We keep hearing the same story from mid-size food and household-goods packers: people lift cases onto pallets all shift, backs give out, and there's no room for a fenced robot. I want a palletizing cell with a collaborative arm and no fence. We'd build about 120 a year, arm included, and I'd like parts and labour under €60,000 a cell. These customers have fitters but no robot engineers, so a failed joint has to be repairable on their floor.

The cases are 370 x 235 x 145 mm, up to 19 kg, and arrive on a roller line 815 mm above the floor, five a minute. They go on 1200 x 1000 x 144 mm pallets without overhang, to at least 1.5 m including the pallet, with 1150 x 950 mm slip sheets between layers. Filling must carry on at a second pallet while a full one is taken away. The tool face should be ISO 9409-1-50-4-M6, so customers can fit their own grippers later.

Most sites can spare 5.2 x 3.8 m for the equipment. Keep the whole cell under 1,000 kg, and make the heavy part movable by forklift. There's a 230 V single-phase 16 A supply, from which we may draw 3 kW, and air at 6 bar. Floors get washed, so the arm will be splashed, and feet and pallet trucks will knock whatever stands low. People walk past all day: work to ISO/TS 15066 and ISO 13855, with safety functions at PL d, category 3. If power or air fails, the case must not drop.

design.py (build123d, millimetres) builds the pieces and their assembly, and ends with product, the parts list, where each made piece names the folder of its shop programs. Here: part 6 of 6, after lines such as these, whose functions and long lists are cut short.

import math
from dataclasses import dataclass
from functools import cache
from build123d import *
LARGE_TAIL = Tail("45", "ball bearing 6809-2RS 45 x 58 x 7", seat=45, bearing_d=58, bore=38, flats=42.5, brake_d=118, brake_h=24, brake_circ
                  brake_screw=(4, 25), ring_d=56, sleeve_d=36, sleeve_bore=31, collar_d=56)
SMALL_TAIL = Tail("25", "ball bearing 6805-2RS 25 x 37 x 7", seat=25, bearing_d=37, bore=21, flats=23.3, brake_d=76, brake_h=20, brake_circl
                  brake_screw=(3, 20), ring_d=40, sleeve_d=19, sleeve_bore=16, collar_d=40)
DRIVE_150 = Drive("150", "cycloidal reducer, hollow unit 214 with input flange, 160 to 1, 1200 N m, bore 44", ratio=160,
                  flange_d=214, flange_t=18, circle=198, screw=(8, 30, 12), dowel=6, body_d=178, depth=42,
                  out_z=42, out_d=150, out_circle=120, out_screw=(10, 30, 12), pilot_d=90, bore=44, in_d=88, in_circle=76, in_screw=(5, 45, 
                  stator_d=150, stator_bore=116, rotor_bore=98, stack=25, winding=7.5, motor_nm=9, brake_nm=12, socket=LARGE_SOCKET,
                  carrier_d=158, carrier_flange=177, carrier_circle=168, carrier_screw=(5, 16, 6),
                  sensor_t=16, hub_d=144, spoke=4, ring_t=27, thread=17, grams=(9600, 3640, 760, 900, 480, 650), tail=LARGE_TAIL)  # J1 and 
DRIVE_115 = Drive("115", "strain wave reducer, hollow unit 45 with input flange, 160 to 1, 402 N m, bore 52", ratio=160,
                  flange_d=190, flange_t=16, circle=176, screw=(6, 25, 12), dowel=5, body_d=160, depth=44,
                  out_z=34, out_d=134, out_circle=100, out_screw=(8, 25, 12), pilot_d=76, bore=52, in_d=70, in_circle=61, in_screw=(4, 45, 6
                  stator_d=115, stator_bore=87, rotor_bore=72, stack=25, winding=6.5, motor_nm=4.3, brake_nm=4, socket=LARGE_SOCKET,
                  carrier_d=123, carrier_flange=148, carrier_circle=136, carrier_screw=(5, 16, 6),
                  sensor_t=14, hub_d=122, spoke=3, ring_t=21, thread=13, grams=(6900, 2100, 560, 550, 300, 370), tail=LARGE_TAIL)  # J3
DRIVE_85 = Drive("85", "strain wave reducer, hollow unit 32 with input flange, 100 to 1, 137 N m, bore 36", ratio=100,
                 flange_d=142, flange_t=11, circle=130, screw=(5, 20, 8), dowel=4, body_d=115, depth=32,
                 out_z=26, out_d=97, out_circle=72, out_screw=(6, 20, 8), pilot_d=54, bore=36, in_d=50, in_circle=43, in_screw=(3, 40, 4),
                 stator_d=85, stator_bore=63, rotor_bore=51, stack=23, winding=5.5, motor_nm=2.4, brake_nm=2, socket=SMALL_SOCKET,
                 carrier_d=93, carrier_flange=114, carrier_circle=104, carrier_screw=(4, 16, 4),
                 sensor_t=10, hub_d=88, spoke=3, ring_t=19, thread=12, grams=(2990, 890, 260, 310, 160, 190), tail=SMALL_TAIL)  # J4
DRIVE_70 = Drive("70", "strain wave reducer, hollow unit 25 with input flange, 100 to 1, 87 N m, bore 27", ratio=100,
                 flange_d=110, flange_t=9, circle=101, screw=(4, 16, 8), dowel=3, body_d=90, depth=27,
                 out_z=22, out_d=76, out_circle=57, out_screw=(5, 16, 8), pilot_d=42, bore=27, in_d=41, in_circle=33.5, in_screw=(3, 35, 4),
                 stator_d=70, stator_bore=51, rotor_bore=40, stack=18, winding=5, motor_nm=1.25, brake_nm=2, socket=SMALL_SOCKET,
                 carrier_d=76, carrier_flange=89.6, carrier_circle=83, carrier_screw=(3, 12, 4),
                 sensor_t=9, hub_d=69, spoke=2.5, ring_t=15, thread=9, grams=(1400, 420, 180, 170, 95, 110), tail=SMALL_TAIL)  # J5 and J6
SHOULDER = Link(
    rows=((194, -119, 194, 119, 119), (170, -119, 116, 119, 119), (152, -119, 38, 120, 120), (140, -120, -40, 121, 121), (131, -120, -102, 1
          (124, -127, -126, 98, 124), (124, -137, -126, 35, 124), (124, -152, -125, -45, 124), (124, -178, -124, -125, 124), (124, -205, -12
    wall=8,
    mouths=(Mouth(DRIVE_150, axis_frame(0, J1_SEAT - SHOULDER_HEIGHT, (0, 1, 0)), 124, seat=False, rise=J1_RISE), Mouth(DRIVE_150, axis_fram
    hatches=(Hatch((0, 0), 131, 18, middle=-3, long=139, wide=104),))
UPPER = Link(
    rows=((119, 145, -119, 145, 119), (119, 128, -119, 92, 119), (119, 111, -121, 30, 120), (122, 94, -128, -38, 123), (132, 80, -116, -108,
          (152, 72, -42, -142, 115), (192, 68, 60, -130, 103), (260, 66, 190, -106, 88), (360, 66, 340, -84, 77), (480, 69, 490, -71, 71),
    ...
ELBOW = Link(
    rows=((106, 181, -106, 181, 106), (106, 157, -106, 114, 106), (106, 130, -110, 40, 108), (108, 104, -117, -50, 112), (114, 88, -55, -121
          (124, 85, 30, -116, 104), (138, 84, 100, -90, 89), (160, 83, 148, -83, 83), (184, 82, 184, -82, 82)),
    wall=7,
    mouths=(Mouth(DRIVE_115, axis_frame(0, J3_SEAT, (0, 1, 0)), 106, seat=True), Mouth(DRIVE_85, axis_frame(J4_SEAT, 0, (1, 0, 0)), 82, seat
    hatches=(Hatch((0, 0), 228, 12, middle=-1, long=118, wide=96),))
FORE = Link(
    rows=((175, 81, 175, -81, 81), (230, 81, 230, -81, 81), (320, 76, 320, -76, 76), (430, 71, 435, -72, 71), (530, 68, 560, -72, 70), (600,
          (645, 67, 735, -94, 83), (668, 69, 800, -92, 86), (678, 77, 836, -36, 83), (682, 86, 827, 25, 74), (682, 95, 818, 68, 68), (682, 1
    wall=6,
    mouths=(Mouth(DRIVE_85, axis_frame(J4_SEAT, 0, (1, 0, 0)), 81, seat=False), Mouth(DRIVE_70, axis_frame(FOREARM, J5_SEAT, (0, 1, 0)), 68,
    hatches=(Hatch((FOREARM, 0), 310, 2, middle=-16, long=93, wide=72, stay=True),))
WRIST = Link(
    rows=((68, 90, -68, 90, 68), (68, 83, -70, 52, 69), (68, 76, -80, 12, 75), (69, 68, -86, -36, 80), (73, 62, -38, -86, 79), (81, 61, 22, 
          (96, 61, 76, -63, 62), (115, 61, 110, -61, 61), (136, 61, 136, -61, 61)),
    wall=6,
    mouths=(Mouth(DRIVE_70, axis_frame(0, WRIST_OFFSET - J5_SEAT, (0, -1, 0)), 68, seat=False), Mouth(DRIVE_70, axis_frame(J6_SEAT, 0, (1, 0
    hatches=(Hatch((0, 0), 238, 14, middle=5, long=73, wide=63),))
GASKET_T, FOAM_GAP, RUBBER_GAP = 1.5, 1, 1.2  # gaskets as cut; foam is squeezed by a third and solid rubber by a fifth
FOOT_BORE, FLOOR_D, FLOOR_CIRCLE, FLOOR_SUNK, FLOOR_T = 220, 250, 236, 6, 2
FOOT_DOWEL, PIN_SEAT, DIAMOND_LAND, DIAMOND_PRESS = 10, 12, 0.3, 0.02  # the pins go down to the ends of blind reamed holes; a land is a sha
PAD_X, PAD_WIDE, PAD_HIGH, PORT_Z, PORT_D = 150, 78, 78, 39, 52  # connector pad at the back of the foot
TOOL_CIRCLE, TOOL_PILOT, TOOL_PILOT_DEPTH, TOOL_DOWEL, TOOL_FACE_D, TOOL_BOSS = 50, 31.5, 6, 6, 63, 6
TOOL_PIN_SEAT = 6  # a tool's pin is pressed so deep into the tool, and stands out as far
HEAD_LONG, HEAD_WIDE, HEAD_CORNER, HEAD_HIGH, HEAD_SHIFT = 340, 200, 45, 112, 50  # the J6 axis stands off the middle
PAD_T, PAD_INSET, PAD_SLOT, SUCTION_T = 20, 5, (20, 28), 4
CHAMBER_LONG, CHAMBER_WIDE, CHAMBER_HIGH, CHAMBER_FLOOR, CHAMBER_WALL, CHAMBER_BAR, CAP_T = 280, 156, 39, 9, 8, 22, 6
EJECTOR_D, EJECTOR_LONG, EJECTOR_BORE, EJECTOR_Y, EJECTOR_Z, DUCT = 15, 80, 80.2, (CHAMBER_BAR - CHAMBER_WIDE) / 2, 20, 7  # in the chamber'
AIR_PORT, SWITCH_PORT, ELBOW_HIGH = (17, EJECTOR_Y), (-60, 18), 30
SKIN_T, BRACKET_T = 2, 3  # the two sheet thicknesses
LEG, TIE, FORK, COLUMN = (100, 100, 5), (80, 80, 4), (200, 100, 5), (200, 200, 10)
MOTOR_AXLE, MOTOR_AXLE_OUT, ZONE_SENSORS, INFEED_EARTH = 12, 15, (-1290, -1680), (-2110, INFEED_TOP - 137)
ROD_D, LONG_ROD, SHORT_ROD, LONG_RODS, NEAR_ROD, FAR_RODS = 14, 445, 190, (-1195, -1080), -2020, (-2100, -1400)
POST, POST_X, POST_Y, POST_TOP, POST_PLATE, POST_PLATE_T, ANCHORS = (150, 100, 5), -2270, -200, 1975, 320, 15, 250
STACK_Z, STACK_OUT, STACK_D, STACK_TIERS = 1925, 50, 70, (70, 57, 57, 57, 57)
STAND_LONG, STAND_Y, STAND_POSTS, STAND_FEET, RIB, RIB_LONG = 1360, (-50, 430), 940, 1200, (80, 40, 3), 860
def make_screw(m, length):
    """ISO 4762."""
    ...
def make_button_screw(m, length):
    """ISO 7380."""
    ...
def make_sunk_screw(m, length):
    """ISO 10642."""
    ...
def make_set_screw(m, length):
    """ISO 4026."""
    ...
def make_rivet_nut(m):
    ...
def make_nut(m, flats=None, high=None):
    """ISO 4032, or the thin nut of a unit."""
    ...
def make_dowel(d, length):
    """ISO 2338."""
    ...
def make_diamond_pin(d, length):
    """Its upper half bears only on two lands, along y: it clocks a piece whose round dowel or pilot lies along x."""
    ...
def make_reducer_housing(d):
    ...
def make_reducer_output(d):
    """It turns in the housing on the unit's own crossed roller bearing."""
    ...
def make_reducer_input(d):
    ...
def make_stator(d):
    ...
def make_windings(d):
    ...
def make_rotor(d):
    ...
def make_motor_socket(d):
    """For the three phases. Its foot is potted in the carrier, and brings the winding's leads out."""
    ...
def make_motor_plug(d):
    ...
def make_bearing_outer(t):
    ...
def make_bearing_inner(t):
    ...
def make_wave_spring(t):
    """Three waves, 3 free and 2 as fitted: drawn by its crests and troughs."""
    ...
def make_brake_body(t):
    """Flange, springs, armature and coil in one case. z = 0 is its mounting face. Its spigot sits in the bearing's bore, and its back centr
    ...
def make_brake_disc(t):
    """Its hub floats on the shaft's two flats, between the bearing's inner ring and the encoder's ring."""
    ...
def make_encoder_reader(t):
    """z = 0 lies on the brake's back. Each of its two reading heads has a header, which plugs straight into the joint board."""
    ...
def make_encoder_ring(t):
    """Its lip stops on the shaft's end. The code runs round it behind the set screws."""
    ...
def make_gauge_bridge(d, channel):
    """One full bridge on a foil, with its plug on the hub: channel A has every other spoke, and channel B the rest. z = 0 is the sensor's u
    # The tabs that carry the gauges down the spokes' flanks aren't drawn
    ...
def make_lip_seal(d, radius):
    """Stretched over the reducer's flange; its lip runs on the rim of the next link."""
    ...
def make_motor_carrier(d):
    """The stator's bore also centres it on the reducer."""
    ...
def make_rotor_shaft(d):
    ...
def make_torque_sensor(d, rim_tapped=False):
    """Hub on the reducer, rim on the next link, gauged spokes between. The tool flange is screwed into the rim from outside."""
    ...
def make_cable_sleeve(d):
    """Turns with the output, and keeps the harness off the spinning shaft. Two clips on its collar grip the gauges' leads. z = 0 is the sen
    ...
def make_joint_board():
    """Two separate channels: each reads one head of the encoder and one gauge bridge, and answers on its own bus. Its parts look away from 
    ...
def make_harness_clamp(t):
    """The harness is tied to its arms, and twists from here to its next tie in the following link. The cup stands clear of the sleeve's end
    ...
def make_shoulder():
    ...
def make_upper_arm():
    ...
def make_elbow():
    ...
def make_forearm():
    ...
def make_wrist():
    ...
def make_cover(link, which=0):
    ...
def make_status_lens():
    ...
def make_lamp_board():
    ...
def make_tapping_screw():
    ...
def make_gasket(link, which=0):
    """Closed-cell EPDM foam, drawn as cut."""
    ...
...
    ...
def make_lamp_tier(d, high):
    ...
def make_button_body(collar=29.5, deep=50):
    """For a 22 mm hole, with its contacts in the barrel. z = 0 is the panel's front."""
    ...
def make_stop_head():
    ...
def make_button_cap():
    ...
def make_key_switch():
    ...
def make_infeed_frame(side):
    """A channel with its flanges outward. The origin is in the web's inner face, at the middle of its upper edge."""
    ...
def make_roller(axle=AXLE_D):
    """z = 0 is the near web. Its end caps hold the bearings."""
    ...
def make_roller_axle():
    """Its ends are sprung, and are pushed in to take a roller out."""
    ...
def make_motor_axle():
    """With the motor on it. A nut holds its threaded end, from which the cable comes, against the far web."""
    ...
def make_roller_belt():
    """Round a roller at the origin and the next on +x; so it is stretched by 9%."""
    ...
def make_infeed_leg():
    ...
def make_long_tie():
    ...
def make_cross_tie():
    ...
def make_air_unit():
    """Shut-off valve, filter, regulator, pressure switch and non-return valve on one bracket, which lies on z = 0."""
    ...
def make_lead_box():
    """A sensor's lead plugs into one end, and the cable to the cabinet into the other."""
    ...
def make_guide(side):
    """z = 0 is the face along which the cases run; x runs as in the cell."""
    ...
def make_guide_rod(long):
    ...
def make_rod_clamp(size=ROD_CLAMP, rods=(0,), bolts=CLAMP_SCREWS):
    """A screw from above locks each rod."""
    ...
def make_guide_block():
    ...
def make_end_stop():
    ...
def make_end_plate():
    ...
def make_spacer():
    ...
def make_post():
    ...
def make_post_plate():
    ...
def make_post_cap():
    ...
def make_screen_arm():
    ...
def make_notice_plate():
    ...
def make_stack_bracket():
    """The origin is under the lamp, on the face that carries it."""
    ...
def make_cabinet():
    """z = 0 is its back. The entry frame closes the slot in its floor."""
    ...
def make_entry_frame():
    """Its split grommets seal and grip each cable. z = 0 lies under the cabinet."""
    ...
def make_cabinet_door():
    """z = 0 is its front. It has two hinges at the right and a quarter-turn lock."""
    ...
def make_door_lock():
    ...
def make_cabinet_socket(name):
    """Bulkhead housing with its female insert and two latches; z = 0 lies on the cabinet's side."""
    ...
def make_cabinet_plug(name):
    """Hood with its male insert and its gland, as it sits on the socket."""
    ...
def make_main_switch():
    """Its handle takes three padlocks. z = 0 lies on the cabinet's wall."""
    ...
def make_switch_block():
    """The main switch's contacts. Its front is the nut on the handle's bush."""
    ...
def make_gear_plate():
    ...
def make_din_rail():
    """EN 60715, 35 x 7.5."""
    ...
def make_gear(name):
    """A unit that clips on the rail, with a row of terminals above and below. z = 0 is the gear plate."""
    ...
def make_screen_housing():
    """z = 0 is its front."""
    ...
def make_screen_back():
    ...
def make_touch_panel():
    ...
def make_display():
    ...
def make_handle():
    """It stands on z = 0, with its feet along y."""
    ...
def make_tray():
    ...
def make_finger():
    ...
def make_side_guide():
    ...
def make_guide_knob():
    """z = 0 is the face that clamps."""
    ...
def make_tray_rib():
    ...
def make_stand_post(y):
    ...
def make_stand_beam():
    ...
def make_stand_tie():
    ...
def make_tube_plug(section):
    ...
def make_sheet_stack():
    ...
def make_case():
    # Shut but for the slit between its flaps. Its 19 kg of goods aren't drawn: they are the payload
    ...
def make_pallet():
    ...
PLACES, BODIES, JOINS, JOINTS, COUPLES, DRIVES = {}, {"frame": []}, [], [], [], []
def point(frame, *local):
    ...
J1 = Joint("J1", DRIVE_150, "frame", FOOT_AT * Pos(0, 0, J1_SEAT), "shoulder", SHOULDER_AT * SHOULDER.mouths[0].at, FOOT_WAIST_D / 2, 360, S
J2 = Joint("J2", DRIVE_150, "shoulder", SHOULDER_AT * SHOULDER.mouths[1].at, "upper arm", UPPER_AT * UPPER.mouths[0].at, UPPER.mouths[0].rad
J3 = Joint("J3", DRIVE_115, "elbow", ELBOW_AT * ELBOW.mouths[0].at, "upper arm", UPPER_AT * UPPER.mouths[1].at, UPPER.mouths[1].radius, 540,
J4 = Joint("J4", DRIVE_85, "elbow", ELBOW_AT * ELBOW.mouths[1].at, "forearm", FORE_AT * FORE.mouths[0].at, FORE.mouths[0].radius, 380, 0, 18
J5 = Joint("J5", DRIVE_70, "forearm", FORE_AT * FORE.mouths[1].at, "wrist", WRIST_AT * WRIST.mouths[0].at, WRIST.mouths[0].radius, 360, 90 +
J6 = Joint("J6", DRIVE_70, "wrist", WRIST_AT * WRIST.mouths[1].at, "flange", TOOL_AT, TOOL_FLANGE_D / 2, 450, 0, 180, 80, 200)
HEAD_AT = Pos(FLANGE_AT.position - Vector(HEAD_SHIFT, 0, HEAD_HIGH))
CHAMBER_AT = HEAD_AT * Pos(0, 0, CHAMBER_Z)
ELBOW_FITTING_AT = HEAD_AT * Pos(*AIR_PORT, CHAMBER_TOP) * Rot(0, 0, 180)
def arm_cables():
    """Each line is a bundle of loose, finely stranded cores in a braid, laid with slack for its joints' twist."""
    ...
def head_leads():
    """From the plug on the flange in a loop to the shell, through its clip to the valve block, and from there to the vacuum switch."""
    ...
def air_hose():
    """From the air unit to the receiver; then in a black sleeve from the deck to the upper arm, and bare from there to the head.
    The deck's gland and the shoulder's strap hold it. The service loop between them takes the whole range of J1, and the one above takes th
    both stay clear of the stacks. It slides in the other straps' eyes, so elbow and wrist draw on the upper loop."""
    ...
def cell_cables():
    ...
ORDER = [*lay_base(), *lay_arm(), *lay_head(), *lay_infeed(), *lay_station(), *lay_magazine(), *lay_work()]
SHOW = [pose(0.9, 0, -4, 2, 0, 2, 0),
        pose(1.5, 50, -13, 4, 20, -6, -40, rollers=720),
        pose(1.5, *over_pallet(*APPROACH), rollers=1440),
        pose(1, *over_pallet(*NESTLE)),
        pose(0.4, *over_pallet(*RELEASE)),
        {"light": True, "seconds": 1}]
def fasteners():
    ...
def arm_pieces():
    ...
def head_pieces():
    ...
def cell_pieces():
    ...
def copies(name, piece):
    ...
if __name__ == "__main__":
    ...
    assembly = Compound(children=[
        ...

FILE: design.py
        *copies("Reducer output 150", make_reducer_output(DRIVE_150)),  # Reducer output 150
        *copies("Reducer input 150", make_reducer_input(DRIVE_150)),  # Reducer input 150
        *copies("Rotor shaft 150", make_rotor_shaft(DRIVE_150)),  # Rotor shaft 150
        *copies("Rotor 150", make_rotor(DRIVE_150)),  # Rotor 150
        *copies("Motor carrier 150", make_motor_carrier(DRIVE_150)),  # Motor carrier 150
        *copies("Stator 150", make_stator(DRIVE_150)),  # Stator 150
        *copies("Motor socket 150", make_motor_socket(DRIVE_150)),  # Motor socket 150
        *copies("Motor plug 150", make_motor_plug(DRIVE_150)),  # Motor plug 150
        *copies("Screw M5x45", make_screw(5, 45)),  # Screw M5x45
        *copies("Windings 150", make_windings(DRIVE_150)),  # Windings 150
        *copies("Screw M5x16", make_screw(5, 16)),  # Screw M5x16
        *copies("Bearing outer ring 45", make_bearing_outer(LARGE_TAIL)),  # Bearing outer ring 45
        *copies("Bearing inner ring 45", make_bearing_inner(LARGE_TAIL)),  # Bearing inner ring 45
        *copies("Wave spring 45", make_wave_spring(LARGE_TAIL)),  # Wave spring 45
        *copies("Brake 45", make_brake_body(LARGE_TAIL)),  # Brake 45
        *copies("Brake disc 45", make_brake_disc(LARGE_TAIL)),  # Brake disc 45
        *copies("Screw M4x25", make_screw(4, 25)),  # Screw M4x25
        *copies("Encoder 45", make_encoder_reader(LARGE_TAIL)),  # Encoder 45
        *copies("Encoder ring 45", make_encoder_ring(LARGE_TAIL)),  # Encoder ring 45
        *copies("Set screw M3x6", make_set_screw(3, 6)),  # Set screw M3x6
        *copies("Joint board", make_joint_board()),  # Joint board
        *copies("Harness clamp 45", make_harness_clamp(LARGE_TAIL)),  # Harness clamp 45
        *copies("Dowel 6x16", make_dowel(6, 16)),  # Dowel 6x16
        *copies("Lip seal J1", make_lip_seal(J1.drive, J1.seal_radius)),  # Lip seal J1
        *copies("Screw M8x30", make_screw(8, 30)),  # Screw M8x30
        *copies("Robot socket", make_robot_socket()),  # Robot socket
        *copies("Connector gasket", make_connector_plate(GASKET_T, PORT_D)),  # Connector gasket
        *copies("Connector plate", make_connector_plate()),  # Connector plate
        *copies("Robot socket nut", make_nut(40, 43, 6)),  # Robot socket nut
        *copies("Floor gasket", make_foot_floor(GASKET_T, FOOT_BORE + 2)),  # Floor gasket
        *copies("Foot floor", make_foot_floor()),  # Foot floor
        *copies("Button screw M4x10", make_button_screw(4, 10)),  # Button screw M4x10
        *copies("Screw M16x40", make_screw(16, 40)),  # Screw M16x40
        *copies("Shoulder", make_shoulder()),  # Shoulder
        *copies("Torque sensor 150", make_torque_sensor(DRIVE_150)),  # Torque sensor 150
        *copies("Gauge bridge 150", make_gauge_bridge(DRIVE_150, "A")),  # Gauge bridge 150
        *copies("Gauge bridge 150 B", make_gauge_bridge(DRIVE_150, "B")),  # Gauge bridge 150 B
        *copies("Cable sleeve 150", make_cable_sleeve(DRIVE_150)),  # Cable sleeve 150
        *copies("Screw M3x8", make_screw(3, 8)),  # Screw M3x8
        *copies("Screw M10x30", make_screw(10, 30)),  # Screw M10x30
        *copies("Lip seal J2", make_lip_seal(J2.drive, J2.seal_radius)),  # Lip seal J2
        *copies("Upper arm", make_upper_arm()),  # Upper arm
        *copies("Torque sensor 115", make_torque_sensor(DRIVE_115)),  # Torque sensor 115
        *copies("Gauge bridge 115", make_gauge_bridge(DRIVE_115, "A")),  # Gauge bridge 115
        *copies("Gauge bridge 115 B", make_gauge_bridge(DRIVE_115, "B")),  # Gauge bridge 115 B
        *copies("Cable sleeve 115", make_cable_sleeve(DRIVE_115)),  # Cable sleeve 115
        *copies("Dowel 5x14", make_dowel(5, 14)),  # Dowel 5x14
        *copies("Screw M6x25", make_screw(6, 25)),  # Screw M6x25
        *copies("Elbow", make_elbow()),  # Elbow
        *copies("Elbow ring", make_seal_ring(ELBOW)),  # Elbow ring
        *copies("Reducer housing 115", make_reducer_housing(DRIVE_115)),  # Reducer housing 115
        *copies("Reducer output 115", make_reducer_output(DRIVE_115)),  # Reducer output 115
        *copies("Reducer input 115", make_reducer_input(DRIVE_115)),  # Reducer input 115
        *copies("Rotor shaft 115", make_rotor_shaft(DRIVE_115)),  # Rotor shaft 115
        *copies("Rotor 115", make_rotor(DRIVE_115)),  # Rotor 115
        *copies("Motor carrier 115", make_motor_carrier(DRIVE_115)),  # Motor carrier 115
        *copies("Stator 115", make_stator(DRIVE_115)),  # Stator 115
        *copies("Motor socket 115", make_motor_socket(DRIVE_115)),  # Motor socket 115
        *copies("Motor plug 115", make_motor_plug(DRIVE_115)),  # Motor plug 115
        *copies("Screw M4x45", make_screw(4, 45)),  # Screw M4x45
        *copies("Windings 115", make_windings(DRIVE_115)),  # Windings 115
        *copies("Brake 45 light", make_brake_body(LARGE_TAIL)),  # Brake 45 light
        *copies("Brake disc 45 light", make_brake_disc(LARGE_TAIL)),  # Brake disc 45 light
        *copies("Lip seal J3", make_lip_seal(J3.drive, J3.seal_radius)),  # Lip seal J3
        *copies("Reducer housing 85", make_reducer_housing(DRIVE_85)),  # Reducer housing 85
        *copies("Reducer output 85", make_reducer_output(DRIVE_85)),  # Reducer output 85
        *copies("Reducer input 85", make_reducer_input(DRIVE_85)),  # Reducer input 85
        *copies("Rotor shaft 85", make_rotor_shaft(DRIVE_85)),  # Rotor shaft 85
        *copies("Rotor 85", make_rotor(DRIVE_85)),  # Rotor 85
        *copies("Motor carrier 85", make_motor_carrier(DRIVE_85)),  # Motor carrier 85
        *copies("Stator 85", make_stator(DRIVE_85)),  # Stator 85
        *copies("Motor socket 85", make_motor_socket(DRIVE_85)),  # Motor socket 85
        *copies("Motor plug 85", make_motor_plug(DRIVE_85)),  # Motor plug 85
        *copies("Screw M3x40", make_screw(3, 40)),  # Screw M3x40
        *copies("Windings 85", make_windings(DRIVE_85)),  # Windings 85
        *copies("Screw M4x16", make_screw(4, 16)),  # Screw M4x16
        *copies("Bearing outer ring 25", make_bearing_outer(SMALL_TAIL)),  # Bearing outer ring 25
        *copies("Bearing inner ring 25", make_bearing_inner(SMALL_TAIL)),  # Bearing inner ring 25
        *copies("Wave spring 25", make_wave_spring(SMALL_TAIL)),  # Wave spring 25
        *copies("Brake 25", make_brake_body(SMALL_TAIL)),  # Brake 25
        *copies("Brake disc 25", make_brake_disc(SMALL_TAIL)),  # Brake disc 25
        *copies("Screw M3x20", make_screw(3, 20)),  # Screw M3x20
        *copies("Encoder 25", make_encoder_reader(SMALL_TAIL)),  # Encoder 25
        *copies("Encoder ring 25", make_encoder_ring(SMALL_TAIL)),  # Encoder ring 25
        *copies("Harness clamp 25", make_harness_clamp(SMALL_TAIL)),  # Harness clamp 25
        *copies("Dowel 4x12", make_dowel(4, 12)),  # Dowel 4x12
        *copies("Lip seal J4", make_lip_seal(J4.drive, J4.seal_radius)),  # Lip seal J4
        *copies("Screw M5x20", make_screw(5, 20)),  # Screw M5x20
        *copies("Screw M8x25", make_screw(8, 25)),  # Screw M8x25
        *copies("Forearm", make_forearm()),  # Forearm

        *copies("Torque sensor 85", make_torque_sensor(DRIVE_85)),  # Torque sensor 85
        *copies("Gauge bridge 85", make_gauge_bridge(DRIVE_85, "A")),  # Gauge bridge 85
        *copies("Gauge bridge 85 B", make_gauge_bridge(DRIVE_85, "B")),  # Gauge bridge 85 B
        *copies("Cable sleeve 85", make_cable_sleeve(DRIVE_85)),  # Cable sleeve 85
        *copies("Screw M6x20", make_screw(6, 20)),  # Screw M6x20
        *copies("Reducer housing 70", make_reducer_housing(DRIVE_70)),  # Reducer housing 70
        *copies("Reducer output 70", make_reducer_output(DRIVE_70)),  # Reducer output 70
        *copies("Reducer input 70", make_reducer_input(DRIVE_70)),  # Reducer input 70
        *copies("Rotor shaft 70", make_rotor_shaft(DRIVE_70)),  # Rotor shaft 70
        *copies("Rotor 70", make_rotor(DRIVE_70)),  # Rotor 70
        *copies("Motor carrier 70", make_motor_carrier(DRIVE_70)),  # Motor carrier 70
        *copies("Stator 70", make_stator(DRIVE_70)),  # Stator 70
        *copies("Motor socket 70", make_motor_socket(DRIVE_70)),  # Motor socket 70
        *copies("Motor plug 70", make_motor_plug(DRIVE_70)),  # Motor plug 70
        *copies("Screw M3x35", make_screw(3, 35)),  # Screw M3x35
        *copies("Windings 70", make_windings(DRIVE_70)),  # Windings 70
        *copies("Screw M3x12", make_screw(3, 12)),  # Screw M3x12
        *copies("Dowel 3x10", make_dowel(3, 10)),  # Dowel 3x10
        *copies("Lip seal J5", make_lip_seal(J5.drive, J5.seal_radius)),  # Lip seal J5
        *copies("Wrist", make_wrist()),  # Wrist
        *copies("Wrist ring", make_seal_ring(WRIST)),  # Wrist ring
        *copies("Torque sensor 70", make_torque_sensor(DRIVE_70)),  # Torque sensor 70
        *copies("Gauge bridge 70", make_gauge_bridge(DRIVE_70, "A")),  # Gauge bridge 70
        *copies("Gauge bridge 70 B", make_gauge_bridge(DRIVE_70, "B")),  # Gauge bridge 70 B
        *copies("Cable sleeve 70", make_cable_sleeve(DRIVE_70)),  # Cable sleeve 70
        *copies("Lip seal J6", make_lip_seal(J6.drive, J6.seal_radius)),  # Lip seal J6
        *copies("Flange torque sensor", make_torque_sensor(DRIVE_70, rim_tapped=True)),  # Flange torque sensor
        *copies("Tool flange", make_tool_flange()),  # Tool flange
        *copies("Tool socket", make_tool_socket()),  # Tool socket
        *copies("Upper arm stay", make_stay("Upper arm stay")),  # Upper arm stay
        *copies("Forearm stay", make_stay("Forearm stay")),  # Forearm stay
        *copies("Shoulder cover", make_cover(SHOULDER)),  # Shoulder cover
        *copies("Status lens", make_status_lens()),  # Status lens
        *copies("Lamp board", make_lamp_board()),  # Lamp board
        *copies("Tapping screw", make_tapping_screw()),  # Tapping screw
        *copies("Shoulder gasket", make_gasket(SHOULDER)),  # Shoulder gasket
        *copies("Screw M4x12", make_screw(4, 12)),  # Screw M4x12
        *copies("Lower arm cover", make_cover(UPPER)),  # Lower arm cover
        *copies("Lower arm gasket", make_gasket(UPPER)),  # Lower arm gasket
        *copies("Upper arm cover", make_cover(UPPER, 1)),  # Upper arm cover
        *copies("Upper arm gasket", make_gasket(UPPER, 1)),  # Upper arm gasket
        *copies("Elbow cover", make_cover(ELBOW)),  # Elbow cover
        *copies("Elbow gasket", make_gasket(ELBOW)),  # Elbow gasket
        *copies("Forearm cover", make_cover(FORE)),  # Forearm cover
        *copies("Forearm gasket", make_gasket(FORE)),  # Forearm gasket
        *copies("Wrist cover", make_cover(WRIST)),  # Wrist cover
        *copies("Wrist gasket", make_gasket(WRIST)),  # Wrist gasket
        *copies("Shoulder strap", make_strap("Shoulder strap")),  # Shoulder strap
        *copies("Upper arm strap", make_strap("Upper arm strap")),  # Upper arm strap
        *copies("Elbow strap", make_strap("Elbow strap")),  # Elbow strap
        *copies("Forearm strap", make_strap("Forearm strap")),  # Forearm strap
        *copies("Wrist strap", make_strap("Wrist strap")),  # Wrist strap
        *copies("Robot plug", make_robot_plug()),  # Robot plug
        *copies("Cable tie", make_cable_tie()),  # Cable tie
        *copies("Vacuum chamber", make_vacuum_chamber()),  # Vacuum chamber
        *copies("Ejector", make_ejector()),  # Ejector
        *copies("Ejector flap", make_ejector_flap()),  # Ejector flap
        *copies("Cap gasket", make_end_cap(GASKET_T, EJECTOR_D - 3)),  # Cap gasket
        *copies("End cap", make_end_cap()),  # End cap
        *copies("Silencer", make_silencer()),  # Silencer
        *copies("Valve block", make_valve_block()),  # Valve block
        *copies("Lead clip", make_lead_clip()),  # Lead clip
        *copies("Suction plate", brushed(make_suction_plate(), SUCTION_T)),  # Suction plate
        *copies("Head shell", make_head_shell()),  # Head shell
        *copies("Suction gasket", make_suction_gasket()),  # Suction gasket
        *copies("Valve ball", make_valve_ball()),  # Valve ball
        *copies("Sunk screw M4x12", make_sunk_screw(4, 12)),  # Sunk screw M4x12
        *copies("Head socket", make_head_socket()),  # Head socket
        *copies("Screw M6x35", make_screw(6, 35)),  # Screw M6x35
        *copies("Vacuum switch", make_vacuum_switch()),  # Vacuum switch
        *copies("Air elbow", make_air_elbow()),  # Air elbow
        *copies("Foam pad", make_foam_pad()),  # Foam pad
        *copies("Tool stub", make_tool_stub()),  # Tool stub
        *copies("Tool pin", make_diamond_pin(TOOL_DOWEL - DIAMOND_PRESS, 2 * TOOL_PIN_SEAT)),  # Tool pin
        *copies("Tool plug", make_tool_plug()),  # Tool plug
        *copies("Infeed leg", make_infeed_leg()),  # Infeed leg
        *copies("Long tie", make_long_tie()),  # Long tie
        *copies("Cross tie", make_cross_tie()),  # Cross tie
        *copies("Rivet nut M8", make_rivet_nut(8)),  # Rivet nut M8
        *copies("Air unit", make_air_unit()),  # Air unit
        *copies("Far frame", brushed(make_infeed_frame(1), BRACKET_T)),  # Far frame
        *copies("Near frame", brushed(make_infeed_frame(-1), BRACKET_T)),  # Near frame
        *copies("Lead box", make_lead_box()),  # Lead box
        *copies("Motor roller", make_roller(MOTOR_AXLE)),  # Motor roller
        *copies("Motor axle", make_motor_axle()),  # Motor axle
        *copies("Axle nut", make_nut(MOTOR_AXLE, 17, 6)),  # Axle nut
        *copies("Roller", make_roller()),  # Roller
        *copies("Roller axle", make_roller_axle()),  # Roller axle
        *copies("Roller belt", make_roller_belt()),  # Roller belt
        *copies("Screw M8x20", make_screw(8, 20)),  # Screw M8x20
        *copies("End plate", brushed(make_end_plate(), BRACKET_T)),  # End plate
        *copies("Screw M6x55", make_screw(6, 55)),  # Screw M6x55
        *copies("Spacer", make_spacer()),  # Spacer
        *copies("End stop", brushed(make_end_stop(), BRACKET_T)),  # End stop
        *copies("Button screw M6x16", make_button_screw(6, 16)),  # Button screw M6x16
        *copies("Rod clamp", make_rod_clamp()),  # Rod clamp
        *copies("Guide block", make_guide_block()),  # Guide block
        *copies("Short rod", make_guide_rod(SHORT_ROD)),  # Short rod
        *copies("Long rod", make_guide_rod(LONG_ROD)),  # Long rod
        *copies("Screw M6x65", make_screw(6, 65)),  # Screw M6x65
        *copies("Near guide", make_guide(-1)),  # Near guide
        *copies("Sunk screw M6x20", make_sunk_screw(6, 20)),  # Sunk screw M6x20
        *copies("Far guide", make_guide(1)),  # Far guide
        *copies("Post plate", brushed(make_post_plate(), POST_PLATE_T)),  # Post plate
        *copies("Post", make_post()),  # Post
        *copies("Screen arm", make_screen_arm()),  # Screen arm
        *copies("Screen back", brushed(make_screen_back(), BRACKET_T)),  # Screen back
        *copies("Post cap", make_post_cap()),  # Post cap
        *copies("Rivet nut M4", make_rivet_nut(4)),  # Rivet nut M4
        *copies("Notice plate", make_notice_plate()),  # Notice plate
        *copies("Stack bracket", make_stack_bracket()),  # Stack bracket
        *copies("Stack light base", make_lamp_base(STACK_D, STACK_TIERS[0])),  # Stack light base
        *copies("Stack light green", make_lamp_tier(STACK_D, STACK_TIERS[1])),  # Stack light green
        *copies("Stack light blue", make_lamp_tier(STACK_D, STACK_TIERS[2])),  # Stack light blue
        *copies("Stack light amber", make_lamp_tier(STACK_D, STACK_TIERS[3])),  # Stack light amber
        *copies("Stack light red", make_lamp_tier(STACK_D, STACK_TIERS[4])),  # Stack light red
        *copies("Cabinet", make_cabinet()),  # Cabinet
        *copies("Screw M8x16", make_screw(8, 16)),  # Screw M8x16
        *copies("Entry frame", make_entry_frame()),  # Entry frame
        *copies("Cabinet socket", make_cabinet_socket("Cabinet")),  # Cabinet socket
        *copies("Cabinet plug", make_cabinet_plug("Cabinet")),  # Cabinet plug
        *copies("Signal socket", make_cabinet_socket("Signal")),  # Signal socket
        *copies("Signal plug", make_cabinet_plug("Signal")),  # Signal plug
        *copies("Main switch", make_main_switch()),  # Main switch
        *copies("Switch block", make_switch_block()),  # Switch block
        *copies("Gear plate", make_gear_plate()),  # Gear plate
        *copies("Mounting rail", make_din_rail()),  # Mounting rail
        *copies("Button screw M5x12", make_button_screw(5, 12)),  # Button screw M5x12
        *copies("Main breaker", make_gear("Main breaker")),  # Main breaker
        *copies("Contactor", make_gear("Contactor")),  # Contactor
        *copies("Power supply", make_gear("Power supply")),  # Power supply
        *copies("Safety controller", make_gear("Safety controller")),  # Safety controller
        *copies("PLC", make_gear("PLC")),  # PLC
        *copies("Terminals", make_gear("Terminals")),  # Terminals
        *copies("Cabinet door", make_cabinet_door()),  # Cabinet door
        *copies("Door lock", make_door_lock()),  # Door lock
        *copies("Stop button", make_button_body(collar=52)),  # Stop button
        *copies("Door stop head", make_stop_head()),  # Door stop head
        *copies("Start button", make_button_body()),  # Start button
        *copies("Start cap", make_button_cap()),  # Start cap
        *copies("Reset button", make_button_body()),  # Reset button
        *copies("Reset cap", make_button_cap()),  # Reset cap
        *copies("Button screw M6x10", make_button_screw(6, 10)),  # Button screw M6x10
        *copies("Touch panel", make_touch_panel()),  # Touch panel
        *copies("Screen housing", brushed(make_screen_housing(), SKIN_T)),  # Screen housing
        *copies("Handle", make_handle()),  # Handle
        *copies("Screw M8x12", make_screw(8, 12)),  # Screw M8x12
        *copies("Display", make_display()),  # Display
        *copies("Screw M4x6", make_screw(4, 6)),  # Screw M4x6
        *copies("Key switch", make_key_switch()),  # Key switch
        *copies("Button screw M4x12", make_button_screw(4, 12)),  # Button screw M4x12
        *copies("Stand beam", make_stand_beam()),  # Stand beam
        *copies("Stand tie", make_stand_tie()),  # Stand tie
        *copies("Tray rib", brushed(make_tray_rib(), RIB[2])),  # Tray rib
        *copies("Front post", make_stand_post(STAND_Y[0])),  # Front post
        *copies("Rear post", make_stand_post(STAND_Y[1])),  # Rear post
        *copies("Tray", brushed(make_tray(), BRACKET_T)),  # Tray
        *copies("Finger", make_finger()),  # Finger
        *copies("Button screw M6x20", make_button_screw(6, 20)),  # Button screw M6x20
        *copies("Side guide", make_side_guide()),  # Side guide
        *copies("Guide knob", make_guide_knob()),  # Guide knob
        *copies("Tube plug", make_tube_plug(LEG)),  # Tube plug
        *copies("Pallet", make_pallet()),  # Pallet
        *copies("Sheet stack", make_sheet_stack()),  # Sheet stack
        *copies("Case", make_case()),  # Case
    ])

    product = {
        "name": "Fenceless case palletizer with a six-axis collaborative arm",
        "yearly": 120,
        "pieces": fasteners() | arm_pieces() | head_pieces() | cell_pieces(),
        "bodies": BODIES,
        "joins": JOINS,
        "joints": JOINTS,
        "couples": COUPLES,
        "drives": DRIVES,
        "tools": [{"on": "Foam pad-1", "at": point(HEAD_AT, HEAD_SHIFT, 0, 0), "payload_kg": 19}],
        # Rails:
        #   230 V 16 A  mains cord, terminals, main switch, breaker; then the upper cabinet plug and the supply cable (3 x 2.5 mm2, with earth) to the controller
        #   200 V       from the controller's six amplifiers, by the robot cable and one orange cable to each motor:
        #               J1 and J2 18 A peak and J3 12 A on 7 mm cables, J4 to J6 6 A peak on 5 mm cables
        #   24 V 6 A    from the controller's six brake outputs, by a pair in each motor cable, which ends as the red lead in the brake's socket
        #   2 x 5 V 1 A from the controller (5.4 V there, 4.7 V at J6), each with its own RS-485 pair, in the green bus cable from joint board to joint board.
        #               Each channel of a board reads one encoder head (header) and one gauge bridge (grey lead); channel A of J2 also drives the lamp board
        #   24 V 1 A    a pair in the bus cable; from the board of J6, with its three outputs and one input, to the tool socket, valve block and vacuum switch
        #   24 V 10 A   cabinet power supply, 6 A used: safety controller, PLC, and by fuse terminals the touch panel, stack light, air pressure switch
        #               and three case sensors; through the contactor, the three motor rollers, which the PLC starts
        #   24 V 1 A    from the controller to the two laser scanners, whose safe outputs come back in the same leads
        #   earth       from the terminals to gear plate, cabinet, door, infeed and the earth contacts of both cabinet plugs, and so to the controller;
        #               by a 6 mm2 bond, which no plug breaks, from the terminals to the base; from the controller to the base and, by the strap, the arm's foot;
        #               by the robot cable and a green-yellow core from lug to lug to shoulder, upper arm, elbow, forearm and wrist, and so to each motor
        # The controller's two safety processors each read one channel of all joints at 8 Mbit/s, and compare torque, speed and place.
        # A difference, a force over the limit or a speed over the limit stops the arm, and opens their two outputs to the safety controller.
        # Each scanner watches two sides of the cell. The limit is 1000 mm/s only while their fields are empty. With anyone within 2.1 m of the space
        # that the arm works in it is 250 mm/s (200 N and 0.8 J on a chest; ISO/TS 15066 allows 280 N and 1.6 J). Within 1.5 m the arm stands, and holds
        # its case, until this stop field is empty and reset is pressed (distances by ISO 13855). The stop field leaves out the operator's place, in front
        # of the cabinet and left of x = -2050, which is beyond an arm's length from that space: whoever stands at the panel or the reset button is in the
        # slow field only. For a pallet change, fields and working space switch to the other side.
        # Both stop buttons lie in series on the safety controller's two channels; the deck's comes by the signal cable on the lower plug,
        # whose insert and coding pin differ from those of the upper one.
        # By that cable it opens the controller's stop input: the motors brake the arm, then their torque is cut and the brakes fall. It also drops
        # the contactor, until reset is pressed. The vacuum valve is bistable, so the case stays on the head without current; if the air fails,
        # the pressure switch has the case set down while the receiver and the ejectors' flaps still hold it.
        # On leaky board that isn't enough in a blackout, or when air fails while the arm stands for someone near: the head still lacks its catch.
        # The controller takes the pallet sensors and lamps. Each line is a cable of several cores; their ties aren't drawn
        "cables": arm_cables() + head_leads() + air_hose() + cell_cables(),
        "order": ORDER,
        "show": SHOW,
        "stands": False,
        "mounted": [name for name in BODIES["frame"] if name.startswith(("Levelling foot", "Post plate"))],  # their floor anchors are set on site, and not drawn
        "spec": {"grams": 135000 + 5000 + 700000,
                 "volts": 230, "watts": 3000, "mates": [["Tool flange-1", f"PCD {TOOL_CIRCLE}"]],
                 "flows": [{"of": "air", "bar": 6, "in": point(ELBOW_FITTING_AT, 5, 0, ELBOW_HIGH), "out": point(CHAMBER_AT, -CHAMBER_LONG / 2 - CAP_T, EJECTOR_Y, EJECTOR_Z), "bore": 1.5}]},
    }
